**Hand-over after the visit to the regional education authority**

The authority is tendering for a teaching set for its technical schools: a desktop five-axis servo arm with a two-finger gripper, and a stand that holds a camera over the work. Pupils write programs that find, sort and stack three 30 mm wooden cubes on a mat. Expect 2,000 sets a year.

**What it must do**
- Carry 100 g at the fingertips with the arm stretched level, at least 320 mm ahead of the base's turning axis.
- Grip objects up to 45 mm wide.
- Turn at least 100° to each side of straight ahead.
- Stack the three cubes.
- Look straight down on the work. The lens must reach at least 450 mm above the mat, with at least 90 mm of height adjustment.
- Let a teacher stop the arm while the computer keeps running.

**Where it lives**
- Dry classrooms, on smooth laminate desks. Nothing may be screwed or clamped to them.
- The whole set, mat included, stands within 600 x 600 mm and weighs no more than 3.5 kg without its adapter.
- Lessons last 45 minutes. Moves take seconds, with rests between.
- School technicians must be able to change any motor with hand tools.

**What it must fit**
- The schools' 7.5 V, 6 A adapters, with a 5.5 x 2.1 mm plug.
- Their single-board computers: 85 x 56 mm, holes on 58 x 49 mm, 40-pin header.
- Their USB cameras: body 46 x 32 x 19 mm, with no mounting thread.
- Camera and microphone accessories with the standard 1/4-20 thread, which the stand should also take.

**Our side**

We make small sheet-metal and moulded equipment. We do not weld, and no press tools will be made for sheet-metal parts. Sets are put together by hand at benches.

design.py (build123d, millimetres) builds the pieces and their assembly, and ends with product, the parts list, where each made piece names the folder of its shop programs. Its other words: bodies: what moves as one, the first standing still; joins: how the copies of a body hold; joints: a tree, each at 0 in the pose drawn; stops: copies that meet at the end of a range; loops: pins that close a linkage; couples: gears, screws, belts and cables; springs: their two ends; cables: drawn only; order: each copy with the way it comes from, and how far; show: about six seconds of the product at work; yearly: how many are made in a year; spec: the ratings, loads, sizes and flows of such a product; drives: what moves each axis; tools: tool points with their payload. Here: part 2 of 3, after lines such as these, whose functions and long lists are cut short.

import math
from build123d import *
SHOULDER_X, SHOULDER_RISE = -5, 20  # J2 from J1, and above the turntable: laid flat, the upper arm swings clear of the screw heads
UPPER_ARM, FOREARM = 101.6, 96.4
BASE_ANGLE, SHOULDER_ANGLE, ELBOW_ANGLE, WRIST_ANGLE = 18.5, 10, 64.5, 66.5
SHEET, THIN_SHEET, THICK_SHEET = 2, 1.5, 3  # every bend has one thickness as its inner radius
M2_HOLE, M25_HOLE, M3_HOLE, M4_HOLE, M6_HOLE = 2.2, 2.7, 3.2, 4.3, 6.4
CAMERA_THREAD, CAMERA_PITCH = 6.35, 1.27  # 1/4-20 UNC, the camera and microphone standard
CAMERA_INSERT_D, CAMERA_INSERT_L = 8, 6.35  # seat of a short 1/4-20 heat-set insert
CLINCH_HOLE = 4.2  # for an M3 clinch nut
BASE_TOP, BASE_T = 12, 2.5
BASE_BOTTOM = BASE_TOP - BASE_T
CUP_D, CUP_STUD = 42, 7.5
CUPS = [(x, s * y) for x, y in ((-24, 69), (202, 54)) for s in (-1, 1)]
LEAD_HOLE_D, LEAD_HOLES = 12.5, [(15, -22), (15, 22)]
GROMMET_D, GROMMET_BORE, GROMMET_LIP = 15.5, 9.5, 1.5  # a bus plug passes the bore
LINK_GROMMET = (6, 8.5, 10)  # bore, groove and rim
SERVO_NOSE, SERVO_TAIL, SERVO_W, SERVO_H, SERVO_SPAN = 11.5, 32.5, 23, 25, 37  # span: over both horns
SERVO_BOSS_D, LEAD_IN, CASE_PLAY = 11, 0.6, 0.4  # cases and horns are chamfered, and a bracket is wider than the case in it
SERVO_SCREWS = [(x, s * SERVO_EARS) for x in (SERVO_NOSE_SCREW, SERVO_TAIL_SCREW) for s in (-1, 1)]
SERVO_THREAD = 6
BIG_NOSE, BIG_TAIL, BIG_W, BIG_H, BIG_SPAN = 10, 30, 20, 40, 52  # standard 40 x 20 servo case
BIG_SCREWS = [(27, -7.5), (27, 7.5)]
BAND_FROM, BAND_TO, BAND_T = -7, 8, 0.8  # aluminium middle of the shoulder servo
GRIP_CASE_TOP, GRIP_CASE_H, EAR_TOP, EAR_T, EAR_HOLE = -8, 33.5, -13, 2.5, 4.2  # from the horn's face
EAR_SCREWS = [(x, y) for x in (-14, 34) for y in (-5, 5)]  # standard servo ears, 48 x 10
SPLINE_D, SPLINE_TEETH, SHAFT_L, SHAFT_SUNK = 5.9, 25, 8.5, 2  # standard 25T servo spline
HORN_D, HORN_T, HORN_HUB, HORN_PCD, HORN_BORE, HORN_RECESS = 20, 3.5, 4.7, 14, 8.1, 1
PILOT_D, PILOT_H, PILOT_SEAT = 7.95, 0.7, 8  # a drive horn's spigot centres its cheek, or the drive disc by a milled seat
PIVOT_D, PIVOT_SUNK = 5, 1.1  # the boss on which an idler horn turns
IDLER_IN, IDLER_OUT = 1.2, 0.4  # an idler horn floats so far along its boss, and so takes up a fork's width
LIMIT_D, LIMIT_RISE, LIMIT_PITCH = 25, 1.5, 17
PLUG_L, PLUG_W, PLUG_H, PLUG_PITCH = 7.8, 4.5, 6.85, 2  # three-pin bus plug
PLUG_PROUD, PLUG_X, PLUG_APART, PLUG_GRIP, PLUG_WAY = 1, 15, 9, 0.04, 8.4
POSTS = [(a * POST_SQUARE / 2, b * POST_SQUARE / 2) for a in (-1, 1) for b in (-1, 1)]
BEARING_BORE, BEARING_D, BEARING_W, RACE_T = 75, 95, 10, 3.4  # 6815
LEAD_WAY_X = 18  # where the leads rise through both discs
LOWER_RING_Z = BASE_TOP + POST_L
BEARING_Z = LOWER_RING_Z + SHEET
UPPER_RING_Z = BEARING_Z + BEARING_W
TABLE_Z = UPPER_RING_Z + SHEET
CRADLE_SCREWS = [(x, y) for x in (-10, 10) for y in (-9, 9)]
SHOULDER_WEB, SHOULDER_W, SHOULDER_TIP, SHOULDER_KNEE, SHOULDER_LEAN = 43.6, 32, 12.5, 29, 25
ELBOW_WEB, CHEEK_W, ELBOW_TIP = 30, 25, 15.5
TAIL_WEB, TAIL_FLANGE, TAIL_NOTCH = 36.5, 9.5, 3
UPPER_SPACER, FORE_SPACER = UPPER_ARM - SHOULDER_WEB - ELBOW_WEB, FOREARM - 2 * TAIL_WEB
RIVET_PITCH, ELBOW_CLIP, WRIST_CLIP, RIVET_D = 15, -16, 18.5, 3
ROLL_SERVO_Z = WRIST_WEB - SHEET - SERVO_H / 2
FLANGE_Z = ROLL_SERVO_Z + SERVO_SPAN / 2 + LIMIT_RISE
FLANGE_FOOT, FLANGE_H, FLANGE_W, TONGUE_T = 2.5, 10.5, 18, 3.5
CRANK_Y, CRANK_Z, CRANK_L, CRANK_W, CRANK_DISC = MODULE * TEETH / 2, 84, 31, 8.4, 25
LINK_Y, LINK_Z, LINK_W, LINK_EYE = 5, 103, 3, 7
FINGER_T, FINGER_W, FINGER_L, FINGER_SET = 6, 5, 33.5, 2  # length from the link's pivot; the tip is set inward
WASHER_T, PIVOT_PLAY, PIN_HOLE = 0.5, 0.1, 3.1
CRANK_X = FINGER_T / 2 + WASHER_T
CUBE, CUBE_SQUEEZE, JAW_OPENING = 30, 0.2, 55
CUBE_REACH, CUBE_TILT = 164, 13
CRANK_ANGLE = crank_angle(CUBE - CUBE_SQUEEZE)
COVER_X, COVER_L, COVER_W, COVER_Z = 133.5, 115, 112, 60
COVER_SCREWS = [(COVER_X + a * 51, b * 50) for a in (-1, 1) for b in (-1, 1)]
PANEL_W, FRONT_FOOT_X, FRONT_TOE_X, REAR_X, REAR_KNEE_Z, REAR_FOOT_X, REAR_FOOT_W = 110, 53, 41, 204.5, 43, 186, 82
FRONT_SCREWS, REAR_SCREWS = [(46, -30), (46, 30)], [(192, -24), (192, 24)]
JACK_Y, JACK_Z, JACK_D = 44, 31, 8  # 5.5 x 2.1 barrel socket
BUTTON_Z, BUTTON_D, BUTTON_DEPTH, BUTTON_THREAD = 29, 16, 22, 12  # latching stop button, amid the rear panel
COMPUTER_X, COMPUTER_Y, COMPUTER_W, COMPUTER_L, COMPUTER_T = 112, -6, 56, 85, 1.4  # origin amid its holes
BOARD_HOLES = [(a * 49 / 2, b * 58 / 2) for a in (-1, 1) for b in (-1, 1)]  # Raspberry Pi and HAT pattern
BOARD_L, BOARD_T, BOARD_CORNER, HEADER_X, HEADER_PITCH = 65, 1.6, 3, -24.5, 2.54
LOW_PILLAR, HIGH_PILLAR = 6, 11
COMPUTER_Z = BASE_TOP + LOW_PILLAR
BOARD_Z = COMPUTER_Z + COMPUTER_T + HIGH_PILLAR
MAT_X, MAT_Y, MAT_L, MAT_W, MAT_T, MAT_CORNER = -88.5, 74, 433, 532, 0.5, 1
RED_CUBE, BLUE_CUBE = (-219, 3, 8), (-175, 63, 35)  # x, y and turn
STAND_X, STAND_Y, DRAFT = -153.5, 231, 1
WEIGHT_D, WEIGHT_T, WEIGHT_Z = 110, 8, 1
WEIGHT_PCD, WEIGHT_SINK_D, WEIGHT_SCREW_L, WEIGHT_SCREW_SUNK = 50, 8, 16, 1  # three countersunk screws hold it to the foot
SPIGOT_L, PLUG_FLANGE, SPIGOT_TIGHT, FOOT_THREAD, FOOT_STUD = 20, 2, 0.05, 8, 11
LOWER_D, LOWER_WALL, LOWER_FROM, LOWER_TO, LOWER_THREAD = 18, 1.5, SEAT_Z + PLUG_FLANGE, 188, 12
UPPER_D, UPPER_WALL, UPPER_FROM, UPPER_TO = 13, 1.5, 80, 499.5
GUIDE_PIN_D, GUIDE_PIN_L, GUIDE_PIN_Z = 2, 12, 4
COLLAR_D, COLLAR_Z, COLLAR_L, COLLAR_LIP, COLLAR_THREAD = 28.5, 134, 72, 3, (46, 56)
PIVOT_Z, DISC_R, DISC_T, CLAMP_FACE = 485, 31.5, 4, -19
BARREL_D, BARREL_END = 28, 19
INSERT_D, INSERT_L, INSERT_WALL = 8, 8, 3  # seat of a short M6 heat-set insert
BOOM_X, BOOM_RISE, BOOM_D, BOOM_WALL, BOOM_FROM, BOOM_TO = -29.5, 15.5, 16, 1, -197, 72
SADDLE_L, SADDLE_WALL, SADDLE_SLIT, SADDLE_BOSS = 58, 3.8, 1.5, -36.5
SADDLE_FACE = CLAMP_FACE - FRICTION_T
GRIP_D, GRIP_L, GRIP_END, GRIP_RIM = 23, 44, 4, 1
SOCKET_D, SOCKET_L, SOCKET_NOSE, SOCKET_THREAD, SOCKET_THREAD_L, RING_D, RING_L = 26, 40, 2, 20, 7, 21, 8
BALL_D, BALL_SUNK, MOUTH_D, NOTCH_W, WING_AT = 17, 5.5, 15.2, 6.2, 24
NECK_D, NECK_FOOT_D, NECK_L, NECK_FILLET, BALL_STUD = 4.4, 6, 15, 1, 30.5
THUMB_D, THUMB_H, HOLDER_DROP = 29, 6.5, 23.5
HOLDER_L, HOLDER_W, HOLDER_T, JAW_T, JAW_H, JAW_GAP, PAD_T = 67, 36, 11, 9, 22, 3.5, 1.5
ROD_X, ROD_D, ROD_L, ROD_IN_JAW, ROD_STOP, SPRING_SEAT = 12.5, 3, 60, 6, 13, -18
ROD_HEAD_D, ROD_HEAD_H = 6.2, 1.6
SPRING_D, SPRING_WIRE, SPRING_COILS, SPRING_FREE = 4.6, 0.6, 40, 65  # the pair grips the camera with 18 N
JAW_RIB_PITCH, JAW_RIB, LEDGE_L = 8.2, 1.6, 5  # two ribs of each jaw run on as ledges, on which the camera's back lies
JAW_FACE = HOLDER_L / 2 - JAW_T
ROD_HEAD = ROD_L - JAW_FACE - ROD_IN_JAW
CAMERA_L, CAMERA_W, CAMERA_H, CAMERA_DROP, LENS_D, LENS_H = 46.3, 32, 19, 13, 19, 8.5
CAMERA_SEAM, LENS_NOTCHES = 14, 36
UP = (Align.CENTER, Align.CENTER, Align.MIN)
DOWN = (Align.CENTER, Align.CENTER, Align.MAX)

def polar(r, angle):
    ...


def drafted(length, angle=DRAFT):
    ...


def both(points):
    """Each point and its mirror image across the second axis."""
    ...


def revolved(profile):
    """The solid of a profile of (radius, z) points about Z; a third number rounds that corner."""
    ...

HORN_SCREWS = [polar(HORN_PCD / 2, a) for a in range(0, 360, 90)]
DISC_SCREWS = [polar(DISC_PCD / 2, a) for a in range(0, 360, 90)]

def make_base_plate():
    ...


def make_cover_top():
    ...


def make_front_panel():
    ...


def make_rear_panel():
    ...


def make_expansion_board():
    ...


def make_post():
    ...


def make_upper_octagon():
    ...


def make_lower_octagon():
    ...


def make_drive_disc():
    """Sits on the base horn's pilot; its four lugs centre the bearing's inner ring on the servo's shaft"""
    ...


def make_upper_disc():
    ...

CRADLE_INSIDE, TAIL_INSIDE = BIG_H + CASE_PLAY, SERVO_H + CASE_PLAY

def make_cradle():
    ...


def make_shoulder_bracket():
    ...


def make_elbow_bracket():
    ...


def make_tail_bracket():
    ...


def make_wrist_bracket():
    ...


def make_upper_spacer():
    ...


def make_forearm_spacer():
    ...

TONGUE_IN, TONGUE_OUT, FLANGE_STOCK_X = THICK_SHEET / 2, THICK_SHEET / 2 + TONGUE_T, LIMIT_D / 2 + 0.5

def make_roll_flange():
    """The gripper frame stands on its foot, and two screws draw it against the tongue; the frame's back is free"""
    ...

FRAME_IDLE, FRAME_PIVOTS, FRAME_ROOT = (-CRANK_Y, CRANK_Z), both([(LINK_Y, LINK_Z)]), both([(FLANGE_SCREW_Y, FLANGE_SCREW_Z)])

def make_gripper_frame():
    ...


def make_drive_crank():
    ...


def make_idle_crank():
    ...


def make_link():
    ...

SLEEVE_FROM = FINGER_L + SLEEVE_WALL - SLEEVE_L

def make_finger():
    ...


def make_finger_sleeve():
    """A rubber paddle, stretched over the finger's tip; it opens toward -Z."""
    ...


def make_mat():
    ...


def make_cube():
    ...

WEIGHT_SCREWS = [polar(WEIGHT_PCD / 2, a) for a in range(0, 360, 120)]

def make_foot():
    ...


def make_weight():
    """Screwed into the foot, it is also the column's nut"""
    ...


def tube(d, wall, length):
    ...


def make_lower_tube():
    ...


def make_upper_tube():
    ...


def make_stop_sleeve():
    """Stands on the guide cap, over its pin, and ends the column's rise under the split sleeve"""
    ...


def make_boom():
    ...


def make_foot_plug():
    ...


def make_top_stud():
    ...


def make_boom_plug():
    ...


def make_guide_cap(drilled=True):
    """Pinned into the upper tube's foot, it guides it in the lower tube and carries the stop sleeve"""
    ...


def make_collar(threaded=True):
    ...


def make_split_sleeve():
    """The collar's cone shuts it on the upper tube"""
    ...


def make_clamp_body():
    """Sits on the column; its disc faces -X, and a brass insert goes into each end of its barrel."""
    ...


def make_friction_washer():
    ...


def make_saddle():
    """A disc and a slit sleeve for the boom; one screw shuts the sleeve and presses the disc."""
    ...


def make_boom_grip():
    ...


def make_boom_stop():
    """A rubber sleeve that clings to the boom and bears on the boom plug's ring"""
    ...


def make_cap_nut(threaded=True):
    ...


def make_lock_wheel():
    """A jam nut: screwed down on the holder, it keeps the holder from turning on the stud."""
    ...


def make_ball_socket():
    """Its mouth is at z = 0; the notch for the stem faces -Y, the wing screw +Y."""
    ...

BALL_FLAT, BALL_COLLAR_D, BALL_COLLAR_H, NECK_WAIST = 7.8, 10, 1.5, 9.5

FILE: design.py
def make_ball_stud():
    stud, root, collar = CAMERA_THREAD / 2, CAMERA_THREAD / 2 - 0.7 * CAMERA_PITCH, -NECK_L - BALL_COLLAR_H
    with BuildPart() as ball:
        Sphere(BALL_D / 2)
        split(bisect_by=Plane.XY.offset(BALL_FLAT), keep=Keep.BOTTOM)  # where it is parted off
        add(revolved([(0, 0), (NECK_D / 2, 0), (NECK_D / 2, -NECK_WAIST), (NECK_FOOT_D / 2, NECK_FILLET - NECK_L), (NECK_FOOT_D / 2, -NECK_L, NECK_FILLET - 0.01), (BALL_COLLAR_D / 2, -NECK_L), (BALL_COLLAR_D / 2, collar), (root, collar), (root, collar - 2), (stud, collar - 2),
                      (stud, 0.7 * CAMERA_PITCH - BALL_STUD), (root, -BALL_STUD), (0, -BALL_STUD)]))
        fillet([e for e in ball.edges().filter_by(GeomType.CIRCLE) if abs(e.radius - NECK_D / 2) < 0.01 and -BALL_D / 2 < e.center().Z < 0], NECK_FILLET)
    return ball.part


WING_TIP = 6  # the wing screw's tip, from the socket's axis


def make_pressure_cup():
    """The wing screw's tip wedges it against the ball, whose middle is at z = 0"""
    r, ramp = BALL_D / 2 - 0.05, WING_AT - BALL_SUNK - 1.6 + WING_TIP
    reach = BALL_D / 2 * math.sqrt(2)
    with BuildPart() as cup:
        add(revolved([(7.4, reach - 7.4), (r, reach - 7.4), (r - 0.15, ramp - r + 0.15), (3, ramp - 3), (0, ramp - 3), (0, ramp - 5.5), (2.2, ramp - 5.5), (5.4, ramp - 8.7), (5.6, reach - 5.6)]))
    return cup.part


HOLDER_FRONT, HOLDER_WALL = JAW_GAP - JAW_FACE, 2.3
RODS = both([(ROD_X, -HOLDER_T / 2)])


def core_pocket(x, width, top, height, mouth, floor):
    """A drafted pocket along Y in the holder or its jaw"""
    with BuildPart() as pocket:
        for y, less in ((mouth, 0), (floor, drafted(abs(mouth - floor), 0.6))):
            with BuildSketch(Plane.XZ.offset(-y)):
                with Locations((x, top - height / 2)):
                    RectangleRounded(width - 2 * less, height - 2 * less, 1.5)
        loft()
    return pocket.part


def jaw_block(side, cored_from, ledge_top):
    """A jaw on the +Y or -Y side, cored between ribs from the face that carries the pad."""
    with BuildPart() as block:
        for y, less in ((JAW_FACE, 0), (HOLDER_L / 2, drafted(JAW_T))):
            with BuildSketch(Plane.XZ.offset(-side * y)):
                with Locations((0, -JAW_H / 2)):
                    RectangleRounded(HOLDER_W - 2 * less, JAW_H - 2 * less, 3.5)
        loft()
        fillet(block.faces().sort_by(Axis.Y)[0 if side < 0 else -1].edges(), 2.5)
        for k in range(4):
            add(core_pocket(JAW_RIB_PITCH * (k - 1.5), JAW_RIB_PITCH - JAW_RIB, cored_from, JAW_H - HOLDER_WALL + cored_from, side * JAW_FACE, side * (HOLDER_L / 2 - HOLDER_WALL)), mode=Mode.SUBTRACT)
        with BuildSketch(Plane.XZ.offset(-side * JAW_FACE)):
            with Locations(*both([(JAW_RIB_PITCH, -CAMERA_DROP)])):
                Rectangle(JAW_RIB - 0.1, CAMERA_DROP + ledge_top, align=(Align.CENTER, Align.MIN))
        extrude(amount=LEDGE_L, dir=(0, -side, 0), taper=0.6)
    return block.part


STUD_SEAT = [(0, 0), (CAMERA_INSERT_D / 2, 0), (CAMERA_INSERT_D / 2, -CAMERA_INSERT_L), (3.45, -CAMERA_INSERT_L), (3.35, -HOLDER_T), (0, -HOLDER_T)]


def make_holder():
    back = (-HOLDER_WALL, HOLDER_T - 2 * HOLDER_WALL)
    with BuildPart() as holder:
        for y, less in ((JAW_FACE, 0), (HOLDER_FRONT, drafted(JAW_FACE - HOLDER_FRONT, 0.6))):
            with BuildSketch(Plane.XZ.offset(-y)):
                RectangleRounded(HOLDER_W - 2 * less, HOLDER_T - less, 3.5, align=(Align.CENTER, Align.MAX))
        loft()
        add(jaw_block(1, -HOLDER_T - 0.5, 0.5 - HOLDER_T))
        add(core_pocket(0, 14.6, *back, HOLDER_L / 2, HOLDER_WALL / 2), mode=Mode.SUBTRACT)
        add(core_pocket(0, 15.4, *back, HOLDER_FRONT, -HOLDER_WALL / 2), mode=Mode.SUBTRACT)
        with Locations((0, 0, -1)):
            Cylinder(CAMERA_INSERT_D / 2 + 2.1, HOLDER_T - 2, align=DOWN)  # boss for the stud's insert
        with Locations(*[Plane.ZX * Pos(z, x) for x, z in RODS]):  # stepped bores for the rods and springs
            add(revolved([(0, HOLDER_FRONT), (M3_HOLE / 2, HOLDER_FRONT), (M3_HOLE / 2 + 0.05, SPRING_SEAT), (2.4, SPRING_SEAT), (2.75, ROD_STOP), (3.25, ROD_STOP), (3.5, HOLDER_L / 2), (0, HOLDER_L / 2)]), mode=Mode.SUBTRACT)
        add(revolved(STUD_SEAT), mode=Mode.SUBTRACT)
    return holder.part


def make_holder_jaw():
    with BuildPart() as jaw:
        add(jaw_block(-1, 2 - HOLDER_T, -HOLDER_T))
        add(core_pocket(0, 18, -HOLDER_WALL, HOLDER_T - 6, -JAW_FACE, HOLDER_WALL - HOLDER_L / 2), mode=Mode.SUBTRACT)
        with Locations(*[Plane.ZX * Pos(z, x, -JAW_FACE) for x, z in RODS]):
            Cylinder(ROD_D / 2 - 0.02, ROD_IN_JAW, align=DOWN, mode=Mode.SUBTRACT)  # seats of the rods
    return jaw.part


ROD_PROFILE = [(0, -ROD_L), (ROD_D / 2 - 0.3, -ROD_L), (ROD_D / 2, 0.5 - ROD_L), (ROD_D / 2, 0), (ROD_HEAD_D / 2, 0), (ROD_HEAD_D / 2, ROD_HEAD_H), (0, ROD_HEAD_H)]


def make_jaw_rod():
    """Its knurled tip is pressed into the jaw, and its head carries the spring"""
    return revolved(ROD_PROFILE)


PAD_L, PAD_H, PAD_CORNER = 33, 8, 2.5


def make_jaw_pad():
    with BuildPart() as pad:
        with BuildSketch():
            RectangleRounded(PAD_L, PAD_H, PAD_CORNER)
        extrude(amount=PAD_T)
    return pad.part


def make_jaw_spring():
    return tube(SPRING_D, SPRING_WIRE, ROD_HEAD - SPRING_SEAT)


# ================================================================ bought parts
PAN_HEADS = {2: (4, 1.6), 2.5: (5, 2.1), 3: (5.6, 2.4)}
NUTS = {2: (4, 1.6), 3: (5.5, 2.4), 4: (7, 3.2), 8: (10, 2), 16: (18, 2.5)}


def make_pan_screw(d, length, tapping=False):
    head, height = (1.9 * d, 0.83 * d) if tapping else PAN_HEADS[d]
    tip, point_l = (0.1 * d, 0.8 * d) if tapping else (0.38 * d, 0.12 * d)
    with BuildPart() as screw:
        add(revolved([(0, -length), (tip, -length), (d / 2, point_l - length), (d / 2, 0), (head / 2, 0), (head / 2, 0.45 * height), (0.3 * head, height), (0, height)]))
        with Locations((0, 0, height)):
            for turn in (0, 90):
                Box(0.55 * head, 0.22 * d, 0.55 * height, rotation=(0, 0, turn), align=DOWN, mode=Mode.SUBTRACT)
    return screw.part


def make_button_screw(d, length):
    head, height = 1.9 * d, 0.55 * d
    with BuildPart() as screw:
        add(revolved([(0, -length), (0.4 * d, -length), (d / 2, 0.1 * d - length), (d / 2, 0), (head / 2, 0), (head / 2, 0.25 * height), (d / 2, height), (0, height)]))
        with BuildSketch(Plane.XY.offset(height)):
            RegularPolygon((d + 1) / 4, 6, major_radius=False)
        extrude(amount=-0.65 * height, mode=Mode.SUBTRACT)
    return screw.part


def make_countersunk_screw(d, length):
    with BuildPart() as screw:
        add(revolved([(0, -length), (0.1, -length), (d / 2, 1.2 * d - length), (d / 2, -d / 2), (d, 0), (0, 0)]))
        for turn in (0, 90):
            Box(d, 0.22 * d, 0.4 * d, rotation=(0, 0, turn), align=DOWN, mode=Mode.SUBTRACT)
    return screw.part


def make_nut(d, crown=None):
    """A hexagon nut; crown is the profile of a locking collar or a dome on top of it."""
    across, height = NUTS[d]
    with BuildPart() as nut:
        with BuildSketch():
            RegularPolygon(across / 2, 6, major_radius=False)
            Circle(d / 2, mode=Mode.SUBTRACT)
        extrude(amount=height)
        if crown:
            add(revolved(crown))
    return nut.part


def make_lock_nut():
    return make_nut(3, [(1.5, 2.4), (2.6, 2.4), (2.6, 3.4), (2.2, 4), (1.5, 4)])


def make_dome_nut():
    return make_nut(4, [(2, 3.2), (3.3, 3.2), (3.3, 8, 3.1), (0, 8), (0, 4.8), (2, 4.8)])


def make_ring(d, bore, height):
    return tube(d, (d - bore) / 2, height)


def make_insert(thread, d, length):
    return revolved([(thread / 2, -length), (d / 2, -length), (d / 2, 0), (thread / 2, 0)])


def make_grommet(sheet, diameters=(GROMMET_BORE, LEAD_HOLE_D, GROMMET_D)):
    """Its groove holds a sheet that lies from z = 0 up; the slit by which a link grommet goes over its lead is left out"""
    bore, groove, rim = (d / 2 for d in diameters)
    low, high = -GROMMET_LIP, sheet + GROMMET_LIP
    return revolved([(bore, low, 0.8), (rim, low, 0.8), (rim, 0), (groove, 0), (groove, sheet), (rim, sheet), (rim, high, 0.8), (bore, high, 0.8)])


def make_guide_pin():
    with BuildPart() as pin:
        Cylinder(GUIDE_PIN_D / 2, GUIDE_PIN_L, align=UP)
        chamfer(pin.edges().filter_by(GeomType.CIRCLE), 0.2)
    return pin.part


def make_clinch_nut():
    return revolved([(1.5, -0.9), (CLINCH_HOLE / 2, -0.9), (CLINCH_HOLE / 2, 0), (3.15, 0), (3.15, 1.5), (1.5, 1.5)])


def make_pillar(length):
    with BuildPart() as pillar:
        with BuildSketch():
            RegularPolygon(2.5, 6, major_radius=False, rotation=30)
            Circle(2.5 / 2, mode=Mode.SUBTRACT)
        extrude(amount=length)
    return pillar.part


def make_suction_cup():
    """Drawn pressed down; z = 0 is the face that bears on the base plate."""
    r, low = CUP_D / 2, MAT_T / 2 - BASE_BOTTOM
    return revolved([(0, CUP_STUD), (2, CUP_STUD), (2, 0), (6, 0), (6, -4, 1.5), (r, low + 0.8), (r, low), (r - 2, low), (0, low + 2)])


def make_jack():
    with BuildPart() as jack:
        add(revolved([(0, -13), (3.25, -13), (3.25, -8), (JACK_D / 2, -8), (JACK_D / 2, 0), (5, 0), (5, 2), (2.8, 2), (2.8, -7), (1, -7), (1, 0), (0, 0)]))
    return jack.part


def make_stop_button():
    """z = 0 is the face that bears on the rear panel."""
    r = BUTTON_D / 2
    return revolved([(0, -BUTTON_DEPTH), (r - 1, -BUTTON_DEPTH), (r - 1, -BUTTON_THREAD), (r, -BUTTON_THREAD), (r, 0), (r + 2, 0), (r + 2, 3), (6, 3), (6, 8), (12, 8), (12, 17, 3), (0, 17)])


def make_bearing_outer():
    return make_ring(BEARING_D, BEARING_D - 2 * RACE_T, BEARING_W)


def make_bearing_inner():
    """The inner ring with the balls and both shields."""
    r, land, out = BEARING_BORE / 2, BEARING_BORE / 2 + RACE_T, BEARING_D / 2 - RACE_T - 0.05
    return revolved([(r, 0), (land, 0), (land, 0.6), (out, 0.6), (out, BEARING_W - 0.6), (land, BEARING_W - 0.6), (land, BEARING_W), (r, BEARING_W)])


def spline():
    with BuildSketch() as teeth:
        Polygon(*[polar(SPLINE_D / 2 - 0.25 * (k % 2), k * 180 / SPLINE_TEETH) for k in range(2 * SPLINE_TEETH)], align=None)
    return teeth.sketch


def make_servo_output():
    """z = 0 is the outer face of its horn."""
    with BuildPart() as shaft:
        with BuildSketch(Plane.XY.offset(-SHAFT_SUNK)):
            add(spline())
        extrude(amount=SHAFT_SUNK - HORN_HUB)
        with Locations((0, 0, -HORN_HUB)):
            Cylinder(SPLINE_D / 2, SHAFT_L + SHAFT_SUNK - HORN_HUB, align=DOWN)
        Cylinder(3 / 2, SHAFT_L, align=DOWN, mode=Mode.SUBTRACT)
    return shaft.part


HORN_RIM = [(HORN_D / 2 - LEAD_IN, 0), (HORN_D / 2, -LEAD_IN), (HORN_D / 2, -HORN_T), (4.5, -HORN_T)]


def make_drive_horn(pilot=True):
    r = PILOT_D / 2
    face = [(3.1, PILOT_H), (r - 0.3, PILOT_H), (r, PILOT_H - 0.3), (r, 0)] if pilot else [(3.1, 0)]
    with BuildPart() as horn:
        add(revolved([(M3_HOLE / 2, -HORN_RECESS), (3.1, -HORN_RECESS), *face, *HORN_RIM, (4.5, -HORN_HUB), (M3_HOLE / 2, -HORN_HUB)]))
        with BuildSketch(Plane.XY.offset(-SHAFT_SUNK)):
            add(spline())
        extrude(amount=-HORN_HUB, mode=Mode.SUBTRACT)
        with Locations(*HORN_SCREWS):
            Cylinder(2 / 2, HORN_T, align=DOWN, mode=Mode.SUBTRACT)
    return horn.part


def make_crank_horn():
    return make_drive_horn(pilot=False)


def make_idler_horn():
    bore, floor, hub = PIVOT_D / 2 + 0.05, -PIVOT_SUNK - IDLER_OUT, IDLER_IN - HORN_HUB - 0.3
    with BuildPart() as horn:
        add(revolved([(bore, floor), (3.6, floor), (3.6, 0), *HORN_RIM, (4.5, hub), (bore + 0.3, hub), (bore, hub + 0.3)]))
        with Locations(*HORN_SCREWS):
            Cylinder(2 / 2, HORN_T, align=DOWN, mode=Mode.SUBTRACT)
    return horn.part


def make_limit_horn():
    """Its lug meets the roll servo's screw heads just past the servo's range."""
    under = LIMIT_RISE - HORN_T
    with BuildPart() as horn:
        add(revolved([(M3_HOLE / 2, -HORN_RECESS), (3.1, -HORN_RECESS), (3.1, LIMIT_RISE), (LIMIT_D / 2, LIMIT_RISE, 0.5), (LIMIT_D / 2, under), (4.5, under), (4.5, -HORN_HUB), (M3_HOLE / 2, -HORN_HUB)]))
        with Locations((LIMIT_D / 2 - 1.2, 0, under)):
            Box(2, 2, 1.6, align=DOWN)
        with BuildSketch(Plane.XY.offset(-SHAFT_SUNK)):
            add(spline())
        extrude(amount=-HORN_HUB, mode=Mode.SUBTRACT)
        with Locations(*both([(LIMIT_PITCH / 2, 0)])):
            Hole(3 / 2)
    return horn.part


def servo_block(nose, tail, width, low, high, seams):
    """A servo's three-part case, with its shaft along Z and its tail toward +X."""
    with BuildPart() as case:
        with BuildSketch(Plane.XY.offset(low)):
            with Locations(((tail - nose) / 2, 0)):
                RectangleRounded(nose + tail, width, 1.2)
        extrude(amount=high - low)
        chamfer(case.faces().filter_by(Axis.Z).edges(), LEAD_IN)
        with BuildSketch(*[Plane.XY.offset(z) for z in seams]):
            with Locations(((tail - nose) / 2, 0)):
                Rectangle(nose + tail + 2, width + 2)
                RectangleRounded(nose + tail - 0.4, width - 0.4, 1, mode=Mode.SUBTRACT)
        extrude(amount=0.15, both=True, mode=Mode.SUBTRACT)
    return case.part


SERVO_PLUGS = [Plane(origin=(PLUG_X, s * PLUG_APART / 2, -SERVO_H / 2), x_dir=(0, 1, 0), z_dir=(0, 0, -1)).location for s in (-1, 1)]
BIG_PLUG = Plane(origin=(13, -BIG_W / 2, -11), x_dir=(1, 0, 0), z_dir=(0, -1, 0)).location
BIG_SPARE = Plane(origin=(-BIG_NOSE, 0, -11), x_dir=(0, 1, 0), z_dir=(-1, 0, 0)).location

def make_twin_shaft_case(nose, tail, width, height, span, seams, screws, plugs):
    with BuildPart() as case:
        add(servo_block(nose, tail, width, -height / 2, height / 2, seams))
        Cylinder(SERVO_BOSS_D / 2, span - 2 * HORN_HUB - 0.6)
        Cylinder(PIVOT_D / 2, span / 2 - PIVOT_SUNK, align=DOWN)
        with Locations((0, 0, span / 2)):
            Cylinder(SPLINE_D / 2 + 0.03, SHAFT_L + SHAFT_SUNK + 0.05, align=DOWN, mode=Mode.SUBTRACT)
        with Locations((0, 0, -span / 2)):
            Cylinder(3 / 2, SHAFT_L, align=UP, mode=Mode.SUBTRACT)
        with Locations(*[(x, y, s * height / 2) for x, y in screws for s in (-1, 1)]):
            Cylinder(2 / 2, 2 * SERVO_THREAD, mode=Mode.SUBTRACT)
        with Locations(*plugs):
            Box(PLUG_L - PLUG_GRIP, PLUG_W - PLUG_GRIP, PLUG_H - PLUG_PROUD, align=DOWN, mode=Mode.SUBTRACT)
    return case.part


def make_servo_case():
    return make_twin_shaft_case(SERVO_NOSE, SERVO_TAIL, SERVO_W, SERVO_H, SERVO_SPAN, (-6, 5), SERVO_SCREWS, SERVO_PLUGS)


def make_shoulder_servo_band():
    with BuildPart() as band:
        with BuildSketch(Plane.XY.offset(BAND_FROM)):
            with Locations(((BIG_TAIL - BIG_NOSE) / 2, 0)):
                RectangleRounded(BIG_NOSE + BIG_TAIL, BIG_W, 1.2)
                RectangleRounded(BIG_NOSE + BIG_TAIL - 2 * BAND_T, BIG_W - 2 * BAND_T, 0.5, mode=Mode.SUBTRACT)
        extrude(amount=BAND_TO - BAND_FROM)
    return band.part


def make_shoulder_servo_case():
    with BuildPart() as case:
        add(make_twin_shaft_case(BIG_NOSE, BIG_TAIL, BIG_W, BIG_H, BIG_SPAN, (-16, 16), BIG_SCREWS, [BIG_PLUG, BIG_SPARE]))
        add(make_shoulder_servo_band(), mode=Mode.SUBTRACT)
    return case.part


LEAD_EXIT = (-BIG_NOSE - 4, 0, GRIP_CASE_TOP - GRIP_CASE_H + 5)


def make_gripper_servo_case():
    low = GRIP_CASE_TOP - GRIP_CASE_H
    with BuildPart() as case:
        add(servo_block(BIG_NOSE, BIG_TAIL, BIG_W, low, GRIP_CASE_TOP, (low + 8, EAR_TOP - 6)))
        with Locations((0, 0, GRIP_CASE_TOP)):
            Cylinder(6.5, -GRIP_CASE_TOP - HORN_HUB - 0.3, align=UP)
        with BuildSketch(Plane.XY.offset(EAR_TOP)):
            with Locations(((BIG_TAIL - BIG_NOSE) / 2, 0)):
                RectangleRounded(55, BIG_W - 1.5, 2)
            with Locations(*EAR_SCREWS):
                Circle(EAR_HOLE / 2, mode=Mode.SUBTRACT)  # M4 screws fill them, and fix the cranks' distance within 0.1
        extrude(amount=-EAR_T)
        with BuildSketch(Plane.XZ):  # a rib on each ear
            Polygon((-BIG_NOSE - 7, EAR_TOP), (BIG_TAIL + 7, EAR_TOP), (BIG_TAIL, EAR_TOP + 2), (-BIG_NOSE, EAR_TOP + 2), align=None)
        extrude(amount=0.7, both=True)
        with Locations(LEAD_EXIT):
            Box(5, 4, 6, align=(Align.MIN, Align.CENTER, Align.CENTER))
        with Locations(*[(x, y, low) for x in (3 - BIG_NOSE, BIG_TAIL - 3) for y in (-7, 7)]):
            Cylinder(1.9, 2, mode=Mode.SUBTRACT)
        Cylinder(SPLINE_D / 2 + 0.03, SHAFT_L + SHAFT_SUNK + 0.05, align=DOWN, mode=Mode.SUBTRACT)
    return case.part


def make_bus_plug():
    with BuildPart() as plug:
        with Locations((0, 0, PLUG_PROUD)):
            Box(PLUG_L, PLUG_W, PLUG_H, align=DOWN)
            with GridLocations(PLUG_PITCH, 1, 3, 1):
                Box(1.5, 2.2, 0.8, align=DOWN, mode=Mode.SUBTRACT)
    return plug.part


def make_spare_socket():
    """The shoulder servo's free bus socket, with its three pins."""
    depth = PLUG_H - PLUG_PROUD
    with BuildPart() as socket:
        Box(PLUG_L - PLUG_GRIP, PLUG_W - PLUG_GRIP, depth, align=DOWN)
        Box(PLUG_L - 1.2, PLUG_W - 1.2, depth - 1.5, align=DOWN, mode=Mode.SUBTRACT)
        with Locations((0, 0, -1)):
            with GridLocations(PLUG_PITCH, 1, 3, 1):
                Box(0.5, 0.5, depth - 2, align=DOWN)
    return socket.part


CLIP_T, CLIP_W, CLIP_GAP = 0.8, 3.5, 1.7


def make_push_rivet():
    low, spread = -SHEET - CLIP_T - 1.2, RIVET_D / 2 + 0.04
    return revolved([(0, 1.3), (2, 1.1), (3.3, 0.3), (3.3, 0), (spread, 0), (spread, low + 0.8), (1, low), (0, low)])


def make_lead_clip():
    """A nylon bridge that keeps a lead flat against the inside of a cheek."""
    with BuildPart() as clip:
        with BuildSketch():
            Rectangle(RIVET_PITCH, CLIP_W)
            with Locations(*both([(RIVET_PITCH / 2, 0)])):
                Circle(2.6)
                Circle(RIVET_D / 2, mode=Mode.SUBTRACT)
        extrude(amount=CLIP_T)
        Box(9.6, CLIP_W, CLIP_GAP + CLIP_T, align=UP)
        Box(8, CLIP_W, CLIP_GAP, align=UP, mode=Mode.SUBTRACT)
    return clip.part


def make_computer():
    """85 x 56 single-board computer, with its chips, its display socket and its 40-pin header's base."""
    with BuildPart() as computer:
        with BuildSketch():
            with Locations((0, (COMPUTER_L - BOARD_L) / 2)):
                RectangleRounded(COMPUTER_W, COMPUTER_L, 3)
            with Locations(*BOARD_HOLES):
                Circle(M25_HOLE / 2, mode=Mode.SUBTRACT)
        extrude(amount=COMPUTER_T)
        for x, y, size in ((-4.5, -3, (15, 15, 2.4)), (-4.5, 12.5, (14, 10, 1.2)), (0, 4 - BOARD_L / 2, (22, 4, 5.5)), (HEADER_X, 0, (2 * HEADER_PITCH, 20 * HEADER_PITCH, 2.4))):
            with Locations((x, y, COMPUTER_T)):
                Box(*size, align=UP)
        with Locations((0, -26, 0)):
            Box(12, 13, 1.5, align=DOWN)  # memory card
    return computer.part


USB_X, PORT_Y, USB_Z = 1, COMPUTER_L - BOARD_L / 2 + 2, COMPUTER_T + 12


def make_computer_ports():
    with BuildPart() as ports:
        for x, width, depth, height in ((-18, 16, 21, 13.5), (USB_X, 14.5, 17.5, 15.5), (19, 14.5, 17.5, 15.5)):
            with Locations((x, PORT_Y, COMPUTER_T)):
                Box(width, depth, height, align=(Align.CENTER, Align.MAX, Align.MIN))
        with Locations((0, PORT_Y - 6, COMPUTER_T)):
            Box(40, 4, 0.5, align=UP)
        with Locations((USB_X, PORT_Y, USB_Z), (19, PORT_Y, USB_Z), (USB_X, PORT_Y, USB_Z - 8), (19, PORT_Y, USB_Z - 8), (-18, PORT_Y, USB_Z - 5)):
            Box(12 - PLUG_GRIP, 18, 4.5 - PLUG_GRIP, mode=Mode.SUBTRACT)
    return ports.part


def make_usb_plug():
    with BuildPart() as plug:
        Box(12, 9, 4.5, align=(Align.CENTER, Align.MAX, Align.CENTER))
        Box(15, 18, 7, align=(Align.CENTER, Align.MIN, Align.CENTER))
    return plug.part


def make_camera():
    """Its back is at z = 0, and it looks down."""
    with BuildPart() as camera:
        Box(CAMERA_W, CAMERA_L, CAMERA_H, align=DOWN)
        fillet(camera.edges().filter_by(Axis.Y), 4.5)
        chamfer(camera.faces().filter_by(Axis.Y).edges(), 0.8)
        with BuildSketch(Plane.XY.offset(-CAMERA_SEAM)):  # seam of its two shells
            Rectangle(CAMERA_W + 2, CAMERA_L - 3)
            Rectangle(CAMERA_W - 0.6, CAMERA_L, mode=Mode.SUBTRACT)
        extrude(amount=0.2, both=True, mode=Mode.SUBTRACT)
        with Locations(Plane.YZ * Pos(0, -7, CAMERA_W / 2 - 1)):
            Cone(4.5, 3.2, 5, align=UP)  # strain relief
        with Locations((0, 0, -CAMERA_H)):
            Cylinder(LENS_D / 2 - 2, LENS_H - 1.5, align=DOWN)
        with Locations((0, 0, 1.5 - CAMERA_H - LENS_H)):
            Cone(LENS_D / 2 - 3.5, 2, 1.5, align=UP, mode=Mode.SUBTRACT)  # the lens lies in this funnel
    return camera.part


def make_lens_ring():
    r = LENS_D / 2
    with BuildPart() as ring:
        add(revolved([(r - 2, 0), (r, 0), (r, -LENS_H, 0.8), (r - 2, -LENS_H)]))
        with Locations((0, 0, -LENS_H)):
            with PolarLocations(r, LENS_NOTCHES):
                Box(0.7, 0.7, 1.6, align=UP, mode=Mode.SUBTRACT)
    return ring.part


KNOB_STUD, WING_STUD = 15, 30


def make_star_knob():
    """M6 fluted knob; the stud points to -Z."""
    with BuildPart() as knob:
        add(revolved([(0, -KNOB_STUD), (2.4, -KNOB_STUD), (3, 0.6 - KNOB_STUD), (3, 0), (13, 0, 1), (12.5, 11, 2), (6, 13, 12), (0, 13)]))
        with PolarLocations(13.3, 28):
            Cylinder(0.9, 13, align=UP, mode=Mode.SUBTRACT)
    return knob.part


def make_wing_screw(d, length, hub, height, span, thick):
    with BuildPart() as screw:
        add(revolved([(0, -length), (0.4 * d, -length), (d / 2, 0.1 * d - length), (d / 2, 0), (hub / 2, 0), (hub / 2 - 0.3, height, 1), (0, height)]))
        with BuildSketch(Plane.XY.offset(0.2 * height)) as wing:
            Polygon((span / 2, 0.3 * thick), (0, thick / 2), (-span / 2, 0.3 * thick), (-span / 2, -0.3 * thick), (0, -thick / 2), (span / 2, -0.3 * thick), align=None)
            fillet(wing.vertices(), 0.25 * thick)
        extrude(amount=0.75 * height)
        add(revolved([(hub / 2, height), (span / 2 + 1, 0.75 * height), (span / 2 + 1, height)]), mode=Mode.SUBTRACT)  # the wings' tops slope
    return screw.part


# ================================================================ frames; each link lies along its Z and turns about its Y
def facing(origin, z_dir, x_dir=(1, 0, 0)):
    return Plane(origin=origin, x_dir=x_dir, z_dir=z_dir).location


FLIP = Rot(180, 0, 0)
WORLD = Location()
TURRET = Rot(0, 0, BASE_ANGLE)
J2_MOUNT = TURRET * Pos(SHOULDER_X, 0, TABLE_Z + SHOULDER_RISE)
UPPER = J2_MOUNT * Rot(0, -SHOULDER_ANGLE, 0)
J3_MOUNT = UPPER * Pos(0, 0, UPPER_ARM)
FORE = J3_MOUNT * Rot(0, -ELBOW_ANGLE, 0)
J4_MOUNT = FORE * Pos(0, 0, FOREARM)
WRIST = J4_MOUNT * Rot(0, -WRIST_ANGLE, 0)
HAND = WRIST * facing((0, 0, 0), (1, 0, 0), (0, 1, 0))  # X across the jaws, Y along the hand, Z toward the gears
SIDEWAYS = facing((0, 0, 0), (0, 1, 0))

BASE_SERVO = Pos(0, 0, BASE_TOP + SERVO_H / 2)
SHOULDER_SERVO = J2_MOUNT * SIDEWAYS
ELBOW_SERVO = FORE * facing((0, 0, 0), (0, 1, 0), (0, 0, 1))
WRIST_SERVO = J4_MOUNT * facing((0, 0, 0), (0, 1, 0), (0, 0, -1))
ROLL_SERVO = WRIST * Pos(0, 0, ROLL_SERVO_Z) * Rot(0, 0, 180)
GRIP_SERVO = HAND * Pos(CRANK_Y, CRANK_Z, CRANK_X) * Rot(0, 0, 180)
SERVOS = [BASE_SERVO, ELBOW_SERVO, WRIST_SERVO, ROLL_SERVO]

FORKS = [(UPPER, BIG_SPAN), (J3_MOUNT, SERVO_SPAN), (WRIST, SERVO_SPAN)]
# The base horn has no centre screw: it floats 0.5 up its spline, so that the posts alone set the turntable's height
BASE_OUTPUT = TURRET * BASE_SERVO * Pos(0, 0, SERVO_SPAN / 2)
BASE_HORN = TURRET * Pos(0, 0, LOWER_RING_Z)
DRIVE_HORNS = [link * SIDEWAYS * Pos(0, 0, span / 2) for link, span in FORKS]
IDLER_HORNS = [link * SIDEWAYS * FLIP * Pos(0, 0, span / 2) for link, span in FORKS]
ROLL_HORN = ROLL_SERVO * Pos(0, 0, SERVO_SPAN / 2)
GRIP_HORN = HAND * Pos(CRANK_Y, CRANK_Z, CRANK_X) * Rot(0, 0, 90 - CRANK_ANGLE)
TAILS = [FORE, J4_MOUNT * FLIP]
CLIPS = [J3_MOUNT * facing((0, -SERVO_SPAN / 2, ELBOW_CLIP), (0, 1, 0)), WRIST * facing((0, -SERVO_SPAN / 2, WRIST_CLIP), (0, 1, 0))]

SWING = Vector(polar(CRANK_L, 90 - CRANK_ANGLE))
JAWS = [HAND, HAND * Rot(0, 180, 0)]  # the driven side, and the idle side, which is the same turned over
FINGERS = [jaw * Pos(Vector(LINK_Y, LINK_Z) + SWING) for jaw in JAWS]
FRAME_PINS = [HAND * Pos(s * LINK_Y, LINK_Z) for s in (1, -1)]
LINK_PINS = [HAND * Pos(s * (LINK_Y + SWING.X), LINK_Z + SWING.Y) for s in (1, -1)]
CRANK_PINS = [HAND * Pos(s * (CRANK_Y + SWING.X), CRANK_Z + SWING.Y) for s in (1, -1)]
IDLE_PIN = HAND * Pos(-CRANK_Y, CRANK_Z)
LINK_TOP = CRANK_X + SHEET + PIVOT_PLAY
CRANK_TOP = CRANK_X + THICK_SHEET

COMPUTER = Pos(COMPUTER_X, COMPUTER_Y, COMPUTER_Z)
BOARD = Pos(COMPUTER_X, COMPUTER_Y, BOARD_Z)
JACK = facing((REAR_X + THIN_SHEET / 2, JACK_Y, JACK_Z), (1, 0, 0), (0, 1, 0))
BUTTON = facing((REAR_X + THIN_SHEET / 2, 0, BUTTON_Z), (1, 0, 0), (0, 1, 0))

STAND = Pos(STAND_X, STAND_Y, MAT_T)
CLAMP = STAND * Pos(0, 0, PIVOT_Z)
BOOM = CLAMP * facing((BOOM_X, 0, BOOM_RISE), (0, 1, 0), (-1, 0, 0))  # Z runs back along the boom, Y up
SOCKET = BOOM * Pos(0, 0, BOOM_FROM - RING_L - SOCKET_L)
BALL = Pos((SOCKET * Pos(0, 0, BALL_SUNK)).position)
HOLDER = BALL * Pos(0, 0, -HOLDER_DROP)
CAMERA = HOLDER * Pos(0, 0, -CAMERA_DROP)


def along_x(x, way=1):
    return facing((x, 0, 0), (way, 0, 0), (0, 1, 0))


def spots(frame, points, z=0, turn=WORLD):
    return [frame * Pos(x, y, z) * turn for x, y in points]


if __name__ == "__main__":
    m2 = {length: make_pan_screw(2, length) for length in (5, 6, 8)}
    m25 = {length: make_pan_screw(2.5, length) for length in (6, 14)}
    m3 = {length: make_pan_screw(3, length) for length in (6, 8, 10, 14, 16, 20)}
    m2_nut, lock_nut, dome_nut, clinch_nut = make_nut(2), make_lock_nut(), make_dome_nut(), make_clinch_nut()
    cup, post, pillar, plug, cover_screw = make_suction_cup(), make_post(), make_pillar(HIGH_PILLAR), make_bus_plug(), make_button_screw(3, 5)
    cup_washer, board_spacer, ear_spacer = make_ring(9, M4_HOLE, 0.8), make_pillar(LOW_PILLAR), make_ring(7, EAR_HOLE, 8)
    pivot_washer, pivot_spacer = make_ring(7, M3_HOLE, WASHER_T), make_ring(7, M3_HOLE, CRANK_X - THICK_SHEET / 2)
    servo_case, output, drive_horn, idler_horn = make_servo_case(), make_servo_output(), make_drive_horn(), make_idler_horn()
    tail_bracket, clip, rivet = make_tail_bracket(), make_lead_clip(), make_push_rivet()
    link, finger, sleeve, cube = make_link(), make_finger(), make_finger_sleeve(), make_cube()
    pad, spring, rod, tapping = make_jaw_pad(), make_jaw_spring(), make_jaw_rod(), make_pan_screw(2, 8, True)
    insert, camera_insert = make_insert(6, INSERT_D, INSERT_L), make_insert(CAMERA_THREAD, CAMERA_INSERT_D, CAMERA_INSERT_L)
    base_grommet, disc_grommet, link_grommet = make_grommet(BASE_T), make_grommet(SHEET), make_grommet(SHEET, LINK_GROMMET)
    weight_screw, ear_screw = make_countersunk_screw(3, WEIGHT_SCREW_L), make_button_screw(4, 14)
    faces = (WORLD, FLIP)

    assembly = Compound(children=[
        # Base, boards and cover
        Pos(0, 0, BASE_BOTTOM) * make_base_plate(),  # Base plate-1
        *[at * cup for at in spots(WORLD, CUPS, BASE_BOTTOM)],  # Suction cup
        *[at * cup_washer for at in spots(WORLD, CUPS, BASE_TOP)],  # Cup washer
        *[at * dome_nut for at in spots(WORLD, CUPS, BASE_TOP + 0.8)],  # Dome nut
        *[at * base_grommet for at in spots(WORLD, LEAD_HOLES, BASE_BOTTOM)],  # Base grommet
        *[at * board_spacer for at in spots(COMPUTER, BOARD_HOLES, -LOW_PILLAR)],  # Board spacer
        COMPUTER * make_computer(),  # Computer-1
        COMPUTER * make_computer_ports(),  # Computer ports-1
        COMPUTER * Pos(USB_X, PORT_Y, USB_Z) * make_usb_plug(),  # USB plug-1
        *[at * pillar for at in spots(COMPUTER, BOARD_HOLES, COMPUTER_T)],  # Board pillar
        *[at * m25[14] for at in spots(COMPUTER, BOARD_HOLES, BASE_BOTTOM - COMPUTER_Z, FLIP)],  # Pillar screw
        BOARD * make_expansion_board(),  # Expansion board-1
        *[at * m25[6] for at in spots(BOARD, BOARD_HOLES, BOARD_T)],  # Board screw
        make_front_panel(),  # Front panel-1
        make_rear_panel(),  # Rear panel-1
        Pos(COVER_X, 0, COVER_Z) * make_cover_top(),  # Cover top-1
        *[at * m3[6] for at in spots(WORLD, FRONT_SCREWS + REAR_SCREWS, BASE_BOTTOM, FLIP)],  # Panel screw
        *[at * clinch_nut for at in spots(WORLD, FRONT_SCREWS + REAR_SCREWS, BASE_TOP + THIN_SHEET)],  # Panel nut
        *[at * clinch_nut for at in spots(WORLD, COVER_SCREWS, COVER_Z - THIN_SHEET, FLIP)],  # Panel nut
        *[at * cover_screw for at in spots(WORLD, COVER_SCREWS, COVER_Z + THIN_SHEET)],  # Cover screw
        JACK * make_jack(),  # Power socket-1
        JACK * Pos(0, 0, -THIN_SHEET) * FLIP * make_nut(8),  # Socket nut-1
        BUTTON * make_stop_button(),  # Stop button-1
        BUTTON * Pos(0, 0, -THIN_SHEET) * FLIP * make_nut(BUTTON_D),  # Stop nut-1
        # Servos: base, elbow, wrist and roll, then shoulder and gripper
        *[at * servo_case for at in SERVOS],  # Servo case
        *[at * output for at in (BASE_OUTPUT, *DRIVE_HORNS[1:], ROLL_HORN)],  # Servo output
        SHOULDER_SERVO * make_shoulder_servo_case(),  # Shoulder servo case-1
        SHOULDER_SERVO * make_shoulder_servo_band(),  # Shoulder servo middle-1
        SHOULDER_SERVO * BIG_SPARE * make_spare_socket(),  # Shoulder servo socket-1
        DRIVE_HORNS[0] * output,  # Shoulder servo output-1
        GRIP_SERVO * make_gripper_servo_case(),  # Gripper servo case-1
        GRIP_HORN * output,  # Gripper servo output-1
        *[servo * at * plug for servo in SERVOS for at in SERVO_PLUGS],  # Bus plug
        SHOULDER_SERVO * BIG_PLUG * plug,  # Bus plug-9
        *[at * drive_horn for at in (BASE_HORN, *DRIVE_HORNS)],  # Drive horn
        GRIP_HORN * make_crank_horn(),  # Crank horn-1
        ROLL_HORN * make_limit_horn(),  # Limit horn-1
        *[at * idler_horn for at in IDLER_HORNS],  # Idler horn
        *[at * Pos(0, 0, -HORN_RECESS) * m3[6] for at in (*DRIVE_HORNS, ROLL_HORN)],  # Shaft screw
        *[at * Pos(0, 0, -PIVOT_SUNK) * m3[6] for at in IDLER_HORNS],  # Idler screw
        *[at * m2[5] for at in spots(BASE_HORN, HORN_SCREWS, SHEET)],  # Horn screw
        *[at * m2[5] for pair in zip(DRIVE_HORNS, IDLER_HORNS) for horn in pair for at in spots(horn, HORN_SCREWS, SHEET)],  # Horn screw
        # Turntable
        *[at * m2[8] for at in spots(WORLD, SERVO_SCREWS, BASE_BOTTOM, FLIP)],  # Screw M2x8
        *[at * post for at in spots(WORLD, POSTS, BASE_TOP)],  # Post
        *[at * m3[8] for at in spots(WORLD, POSTS, BASE_BOTTOM, FLIP)],  # Screw M3x8
        Pos(0, 0, LOWER_RING_Z) * make_lower_octagon(),  # Lower octagon-1
        BASE_HORN * make_drive_disc(),  # Drive disc-1
        *[at * clinch_nut for at in spots(BASE_HORN, DISC_SCREWS, 0, FLIP)],  # Clinch nut
        Pos(0, 0, BEARING_Z) * make_bearing_outer(),  # Bearing outer ring-1
        Pos(0, 0, BEARING_Z) * make_bearing_inner(),  # Bearing inner ring-1
        Pos(0, 0, UPPER_RING_Z) * make_upper_octagon(),  # Upper octagon-1
        *[at * m3[20] for at in spots(WORLD, POSTS, TABLE_Z)],  # Screw M3x20
        TURRET * Pos(0, 0, UPPER_RING_Z) * make_upper_disc(),  # Upper disc-1
        *[TURRET * Pos(LEAD_WAY_X, 0, z) * disc_grommet for z in (LOWER_RING_Z, UPPER_RING_Z)],  # Disc grommet
        *[at * m3[16] for at in spots(TURRET, DISC_SCREWS, TABLE_Z)],  # Screw M3x16
        TURRET * Pos(0, 0, TABLE_Z) * make_cradle(),  # Cradle-1
        *[at * m2[6] for at in spots(TURRET, CRADLE_SCREWS, UPPER_RING_Z, FLIP)],  # Cradle screw
        *[at * m2_nut for at in spots(TURRET, CRADLE_SCREWS, TABLE_Z + THIN_SHEET)],  # Nut M2
        *[at * m2[6] for face in faces for at in spots(SHOULDER_SERVO * face, BIG_SCREWS, CRADLE_INSIDE / 2 + THIN_SHEET)],  # Screw M2x6
        # Upper arm
        UPPER * make_shoulder_bracket(),  # Shoulder bracket-1
        UPPER * Pos(0, 0, SHOULDER_WEB + UPPER_SPACER / 2) * make_upper_spacer(),  # Upper spacer-1
        *[UPPER * Pos(0, 0, z) * link_grommet for z in (SHOULDER_WEB - SHEET, UPPER_ARM - ELBOW_WEB)],  # Link grommet
        J3_MOUNT * make_elbow_bracket(),  # Elbow bracket-1
        *[at * tapping for at in spots(J3_MOUNT, HORN_SCREWS, SHEET - ELBOW_WEB)],  # Spacer screw
        *[at * tapping for at in spots(UPPER, HORN_SCREWS, SHOULDER_WEB - SHEET, FLIP)],  # Spacer screw
        *[at * clip for at in CLIPS],  # Lead clip
        *[at * rivet for frame in CLIPS for at in spots(frame, both([(RIVET_PITCH / 2, 0)]), -SHEET, FLIP)],  # Push rivet
        # Forearm
        *[at * tail_bracket for at in TAILS],  # Tail bracket
        FORE * Pos(0, 0, FOREARM / 2) * make_forearm_spacer(),  # Forearm spacer-1
        *[at * tapping for tail in TAILS for at in spots(tail, HORN_SCREWS, TAIL_WEB - THIN_SHEET, FLIP)],  # Spacer screw
        *[at * m2[6] for face in faces for servo in SERVOS[1:3] for at in spots(servo * face, SERVO_SCREWS[2:], TAIL_INSIDE / 2 + THIN_SHEET)],  # Tail screw
        *[at * m2[5] for face in faces for servo in SERVOS[1:3] for at in spots(servo * face, SERVO_SCREWS[:2], SERVO_H / 2)],  # Case screw
        # Wrist
        WRIST * make_wrist_bracket(),  # Wrist bracket-1
        *[at * m2[6] for at in spots(ROLL_SERVO, SERVO_SCREWS, SERVO_H / 2 + SHEET)],  # Screw M2x6
        WRIST * Pos(0, 0, FLANGE_Z) * make_roll_flange(),  # Roll flange-1
        *[at * m3[6] for at in spots(WRIST, both([(LIMIT_PITCH / 2, 0)]), FLANGE_Z + FLANGE_FOOT)],  # Screw M3x6
        # Gripper
        HAND * Pos(0, 0, -THICK_SHEET / 2) * make_gripper_frame(),  # Gripper frame-1
        *[at * m3[8] for at in spots(HAND, FRAME_ROOT, TONGUE_OUT)],  # Flange screw
        *[at * ear_spacer for at in spots(GRIP_SERVO, EAR_SCREWS, EAR_TOP)],  # Ear spacer
        *[at * ear_screw for at in spots(GRIP_SERVO, EAR_SCREWS, EAR_TOP - EAR_T, FLIP)],  # Ear screw
        GRIP_HORN * make_drive_crank(),  # Drive crank-1
        GRIP_HORN * Pos(0, 0, THICK_SHEET) * m3[10],  # Screw M3x10-1
        *[at * m2[6] for at in spots(GRIP_HORN, HORN_SCREWS[::2], THICK_SHEET)],  # Screw M2x6
        JAWS[1] * Pos(CRANK_Y, CRANK_Z, -CRANK_TOP) * Rot(0, 0, 90 - CRANK_ANGLE) * make_idle_crank(),  # Idle crank-1
        *[pin * Pos(0, 0, z) * Rot(0, 0, 90 - s * CRANK_ANGLE) * link for pin, s in zip(FRAME_PINS, (1, -1)) for z in (CRANK_X, -CRANK_X - SHEET)],  # Link
        *[at * Pos(0, 0, -FINGER_T / 2) * finger for at in FINGERS],  # Finger
        *[at * facing((-FINGER_SET, SLEEVE_FROM, 0), (0, 1, 0)) * sleeve for at in FINGERS],  # Finger sleeve
        IDLE_PIN * Pos(0, 0, -THICK_SHEET / 2) * FLIP * m3[14],  # Screw M3x14-1
        *[pin * Pos(0, 0, CRANK_TOP + PIVOT_PLAY) * m3[14] for pin in CRANK_PINS],  # Screw M3x14
        *[pin * Pos(0, 0, LINK_TOP) * m3[16] for pin in (*FRAME_PINS, *LINK_PINS)],  # Screw M3x16
        IDLE_PIN * Pos(0, 0, CRANK_TOP + PIVOT_PLAY) * lock_nut,  # Lock nut-1
        *[pin * FLIP * Pos(0, 0, FINGER_T / 2) * lock_nut for pin in CRANK_PINS],  # Lock nut
        *[pin * FLIP * Pos(0, 0, LINK_TOP) * lock_nut for pin in (*FRAME_PINS, *LINK_PINS)],  # Lock nut
        IDLE_PIN * Pos(0, 0, THICK_SHEET / 2) * pivot_spacer,  # Pivot spacer-1
        *[pin * face * Pos(0, 0, THICK_SHEET / 2) * pivot_spacer for face in faces for pin in FRAME_PINS],  # Pivot spacer
        *[pin * Pos(0, 0, FINGER_T / 2) * pivot_washer for pin in CRANK_PINS],  # Pivot washer
        *[pin * face * Pos(0, 0, FINGER_T / 2) * pivot_washer for face in faces for pin in LINK_PINS],  # Pivot washer
        # Mat and cubes
        Pos(MAT_X, MAT_Y, 0) * make_mat(),  # Mat-1
        WRIST * Pos(0, 0, CUBE_REACH) * Rot(0, CUBE_TILT, 0) * cube,  # Green cube-1
        Pos(*RED_CUBE[:2], MAT_T + CUBE / 2) * Rot(0, 0, RED_CUBE[2]) * cube,  # Red cube-1
        Pos(*BLUE_CUBE[:2], MAT_T + CUBE / 2) * Rot(0, 0, BLUE_CUBE[2]) * cube,  # Blue cube-1
        # Stand
        STAND * make_foot(),  # Foot-1
        STAND * Pos(0, 0, WEIGHT_Z) * make_weight(),  # Weight-1
        *[at * weight_screw for at in spots(STAND, WEIGHT_SCREWS, WEIGHT_Z + WEIGHT_SCREW_SUNK, FLIP)],  # Weight screw

        STAND * Pos(0, 0, LOWER_FROM) * FLIP * make_foot_plug(),  # Foot plug-1
        STAND * Pos(0, 0, LOWER_FROM) * make_lower_tube(),  # Lower tube-1
        STAND * Pos(0, 0, LOWER_TO) * make_split_sleeve(),  # Split sleeve-1
        STAND * Pos(0, 0, COLLAR_Z) * make_collar(),  # Collar-1
        STAND * Pos(0, 0, UPPER_FROM) * make_guide_cap(),  # Guide cap-1
        STAND * Pos(0, 0, UPPER_FROM) * make_upper_tube(),  # Upper tube-1
        STAND * Pos(0, 0, UPPER_FROM + GUIDE_PIN_Z) * along_x(-GUIDE_PIN_L / 2) * make_guide_pin(),  # Guide pin-1
        STAND * Pos(0, 0, UPPER_FROM) * make_stop_sleeve(),  # Stop sleeve-1
        STAND * Pos(0, 0, UPPER_TO) * make_top_stud(),  # Top stud-1
        STAND * Pos(0, 0, UPPER_TO + PLUG_FLANGE) * make_cap_nut(),  # Cap nut-1
        CLAMP * make_clamp_body(),  # Clamp body-1
        *[CLAMP * along_x(end, way) * insert for end, way in ((CLAMP_FACE, -1), (BARREL_END, 1))],  # Insert
        CLAMP * along_x(UPPER_D / 2 + KNOB_STUD) * make_star_knob(),  # Column knob-1
        CLAMP * along_x(SADDLE_FACE) * make_friction_washer(),  # Friction washer-1
        CLAMP * make_saddle(),  # Saddle-1
        CLAMP * along_x(SADDLE_BOSS, -1) * make_ring(12, M6_HOLE, 1.6),  # Knob washer-1
        CLAMP * along_x(SADDLE_BOSS - 1.6, -1) * make_wing_screw(6, WING_STUD, 12, 19, 38, 12),  # Boom knob-1
        BOOM * Pos(0, 0, BOOM_FROM) * make_boom(),  # Boom-1
        BOOM * Pos(0, 0, BOOM_TO + GRIP_END - GRIP_L) * make_boom_grip(),  # Boom grip-1
        BOOM * Pos(0, 0, BOOM_FROM) * make_boom_stop(),  # Boom stop-1
        BOOM * Pos(0, 0, BOOM_FROM) * FLIP * make_boom_plug(),  # Boom plug-1
        SOCKET * make_ball_socket(),  # Ball socket-1
        SOCKET * Pos(0, 0, BALL_SUNK) * make_pressure_cup(),  # Pressure cup-1
        SOCKET * facing((0, WING_TIP + 10, WING_AT), (0, 1, 0)) * make_wing_screw(4, 10, 7, 9.5, 22, 6),  # Ball screw-1
        BALL * make_ball_stud(),  # Ball stud-1
        HOLDER * make_lock_wheel(),  # Lock wheel-1
        HOLDER * make_holder(),  # Holder-1
        *[HOLDER * face * camera_insert for face in faces],  # Camera insert
        HOLDER * make_holder_jaw(),  # Holder jaw-1
        *[HOLDER * facing((0, s * JAW_FACE, PAD_H / 2 + 0.8 - JAW_H), (0, -s, 0)) * pad for s in (1, -1)],  # Jaw pad
        *[HOLDER * facing((x, SPRING_SEAT, z), (0, 1, 0)) * spring for x, z in RODS],  # Jaw spring
        *[HOLDER * facing((x, ROD_HEAD, z), (0, 1, 0)) * rod for x, z in RODS],  # Jaw rod
        CAMERA * make_camera(),  # Camera-1
        CAMERA * Pos(0, 0, -CAMERA_H) * make_lens_ring(),  # Lens ring-1
    ])


# ================================================================ product
def point(frame, x=0, y=0, z=0):
    return [round(v, 3) for v in (frame * Pos(x, y, z)).position]


def way(frame, x=0, y=0, z=0):
    return [round(v, 5) for v in ((frame * Pos(x, y, z)).position - frame.position).normalized()]


def copies(name, *numbers):
    """Copies by number; a pair of numbers is a run."""
    return [f"{name}-{k}" for n in numbers or (1,) for k in (range(n[0], n[1] + 1) if isinstance(n, tuple) else (n,))]


def firsts(*names):
    return [f"{name}-1" for name in names]


def made(material, finish, folder, **more):
    return {"folder": folder, "material": material, "finish": finish, **more}


def thread(d, pitch, start, end, male=False):
    return {"male": male, "d": d, "pitch": pitch, "from": list(start), "to": list(end)}


def case_threads(height, span, screws):
    corners = [thread(2, 0.4, (x, y, s * height / 2), (x, y, s * (height / 2 - SERVO_THREAD))) for x, y in screws for s in (-1, 1)]
    return [*corners, thread(3, 0.5, (0, 0, PIVOT_SUNK - span / 2), (0, 0, SHAFT_L - span / 2))]


def end_thread(bore, flange_d, flange_h, d, pitch, length):
    return [thread(d, pitch, (0, 0, flange_h + length), (0, 0, flange_h + 2), True)]


def camera_thread(start, end, male=False):
    return [thread(CAMERA_THREAD, CAMERA_PITCH, (0, 0, start), (0, 0, end), male)]


AL, BLUE, BLACK, STEEL = "aluminium 5052-H32", "#1478c8 anodised aluminium", "#232325 anodised aluminium", "mild steel S235"
PLASTIC, PAINT, WHITE = "#28282a plastic", "#28282a paint", "white plastic"
SERVO = "serial bus servo 7.4 V 3 A stall 1.67 N m, twin shaft, with potentiometer and driver"
BIG_SERVO = "serial bus servo 7.4 V 4 A stall 2.45 N m, twin shaft, with potentiometer and driver"
SMALL_SERVO = "serial bus servo 7.4 V 1.5 A stall 0.78 N m, single shaft, with potentiometer and driver"
PI, WEBCAM, BEARING = "single-board computer 85 x 56, 5 V 3 A", "USB camera 480p, 5 V 0.2 A", "thin-section ball bearing 6815 ZZ 75 x 95 x 10"
SHAFT = {"material": "steel", "finish": "steel", "grams": 2, "threads": [thread(3, 0.5, (0, 0, -SHAFT_SUNK), (0, 0, -SHAFT_L))]}
HORN = {"material": "aluminium", "finish": BLACK, "grams": 2.5, "threads": [thread(2, 0.4, (x, y, 0), (x, y, -HORN_T)) for x, y in HORN_SCREWS]}
NYLON = {"material": "PA6", "finish": WHITE}

# Screws that end in metal or in a plain nut are set with thread-locking compound; the gripper's pivots have nylon-insert nuts.
PIECES = {
    "Base plate": made(AL, BLACK, "base_plate"),
    "Cover top": made(AL, BLACK, "cover_top"),
    "Front panel": made(AL, BLACK, "front_panel"),
    "Rear panel": made(AL, BLACK, "rear_panel"),
    "Expansion board": made("FR4", "black plastic", "expansion_board"),
    "Post": made("brass C360", "brass", "post"),
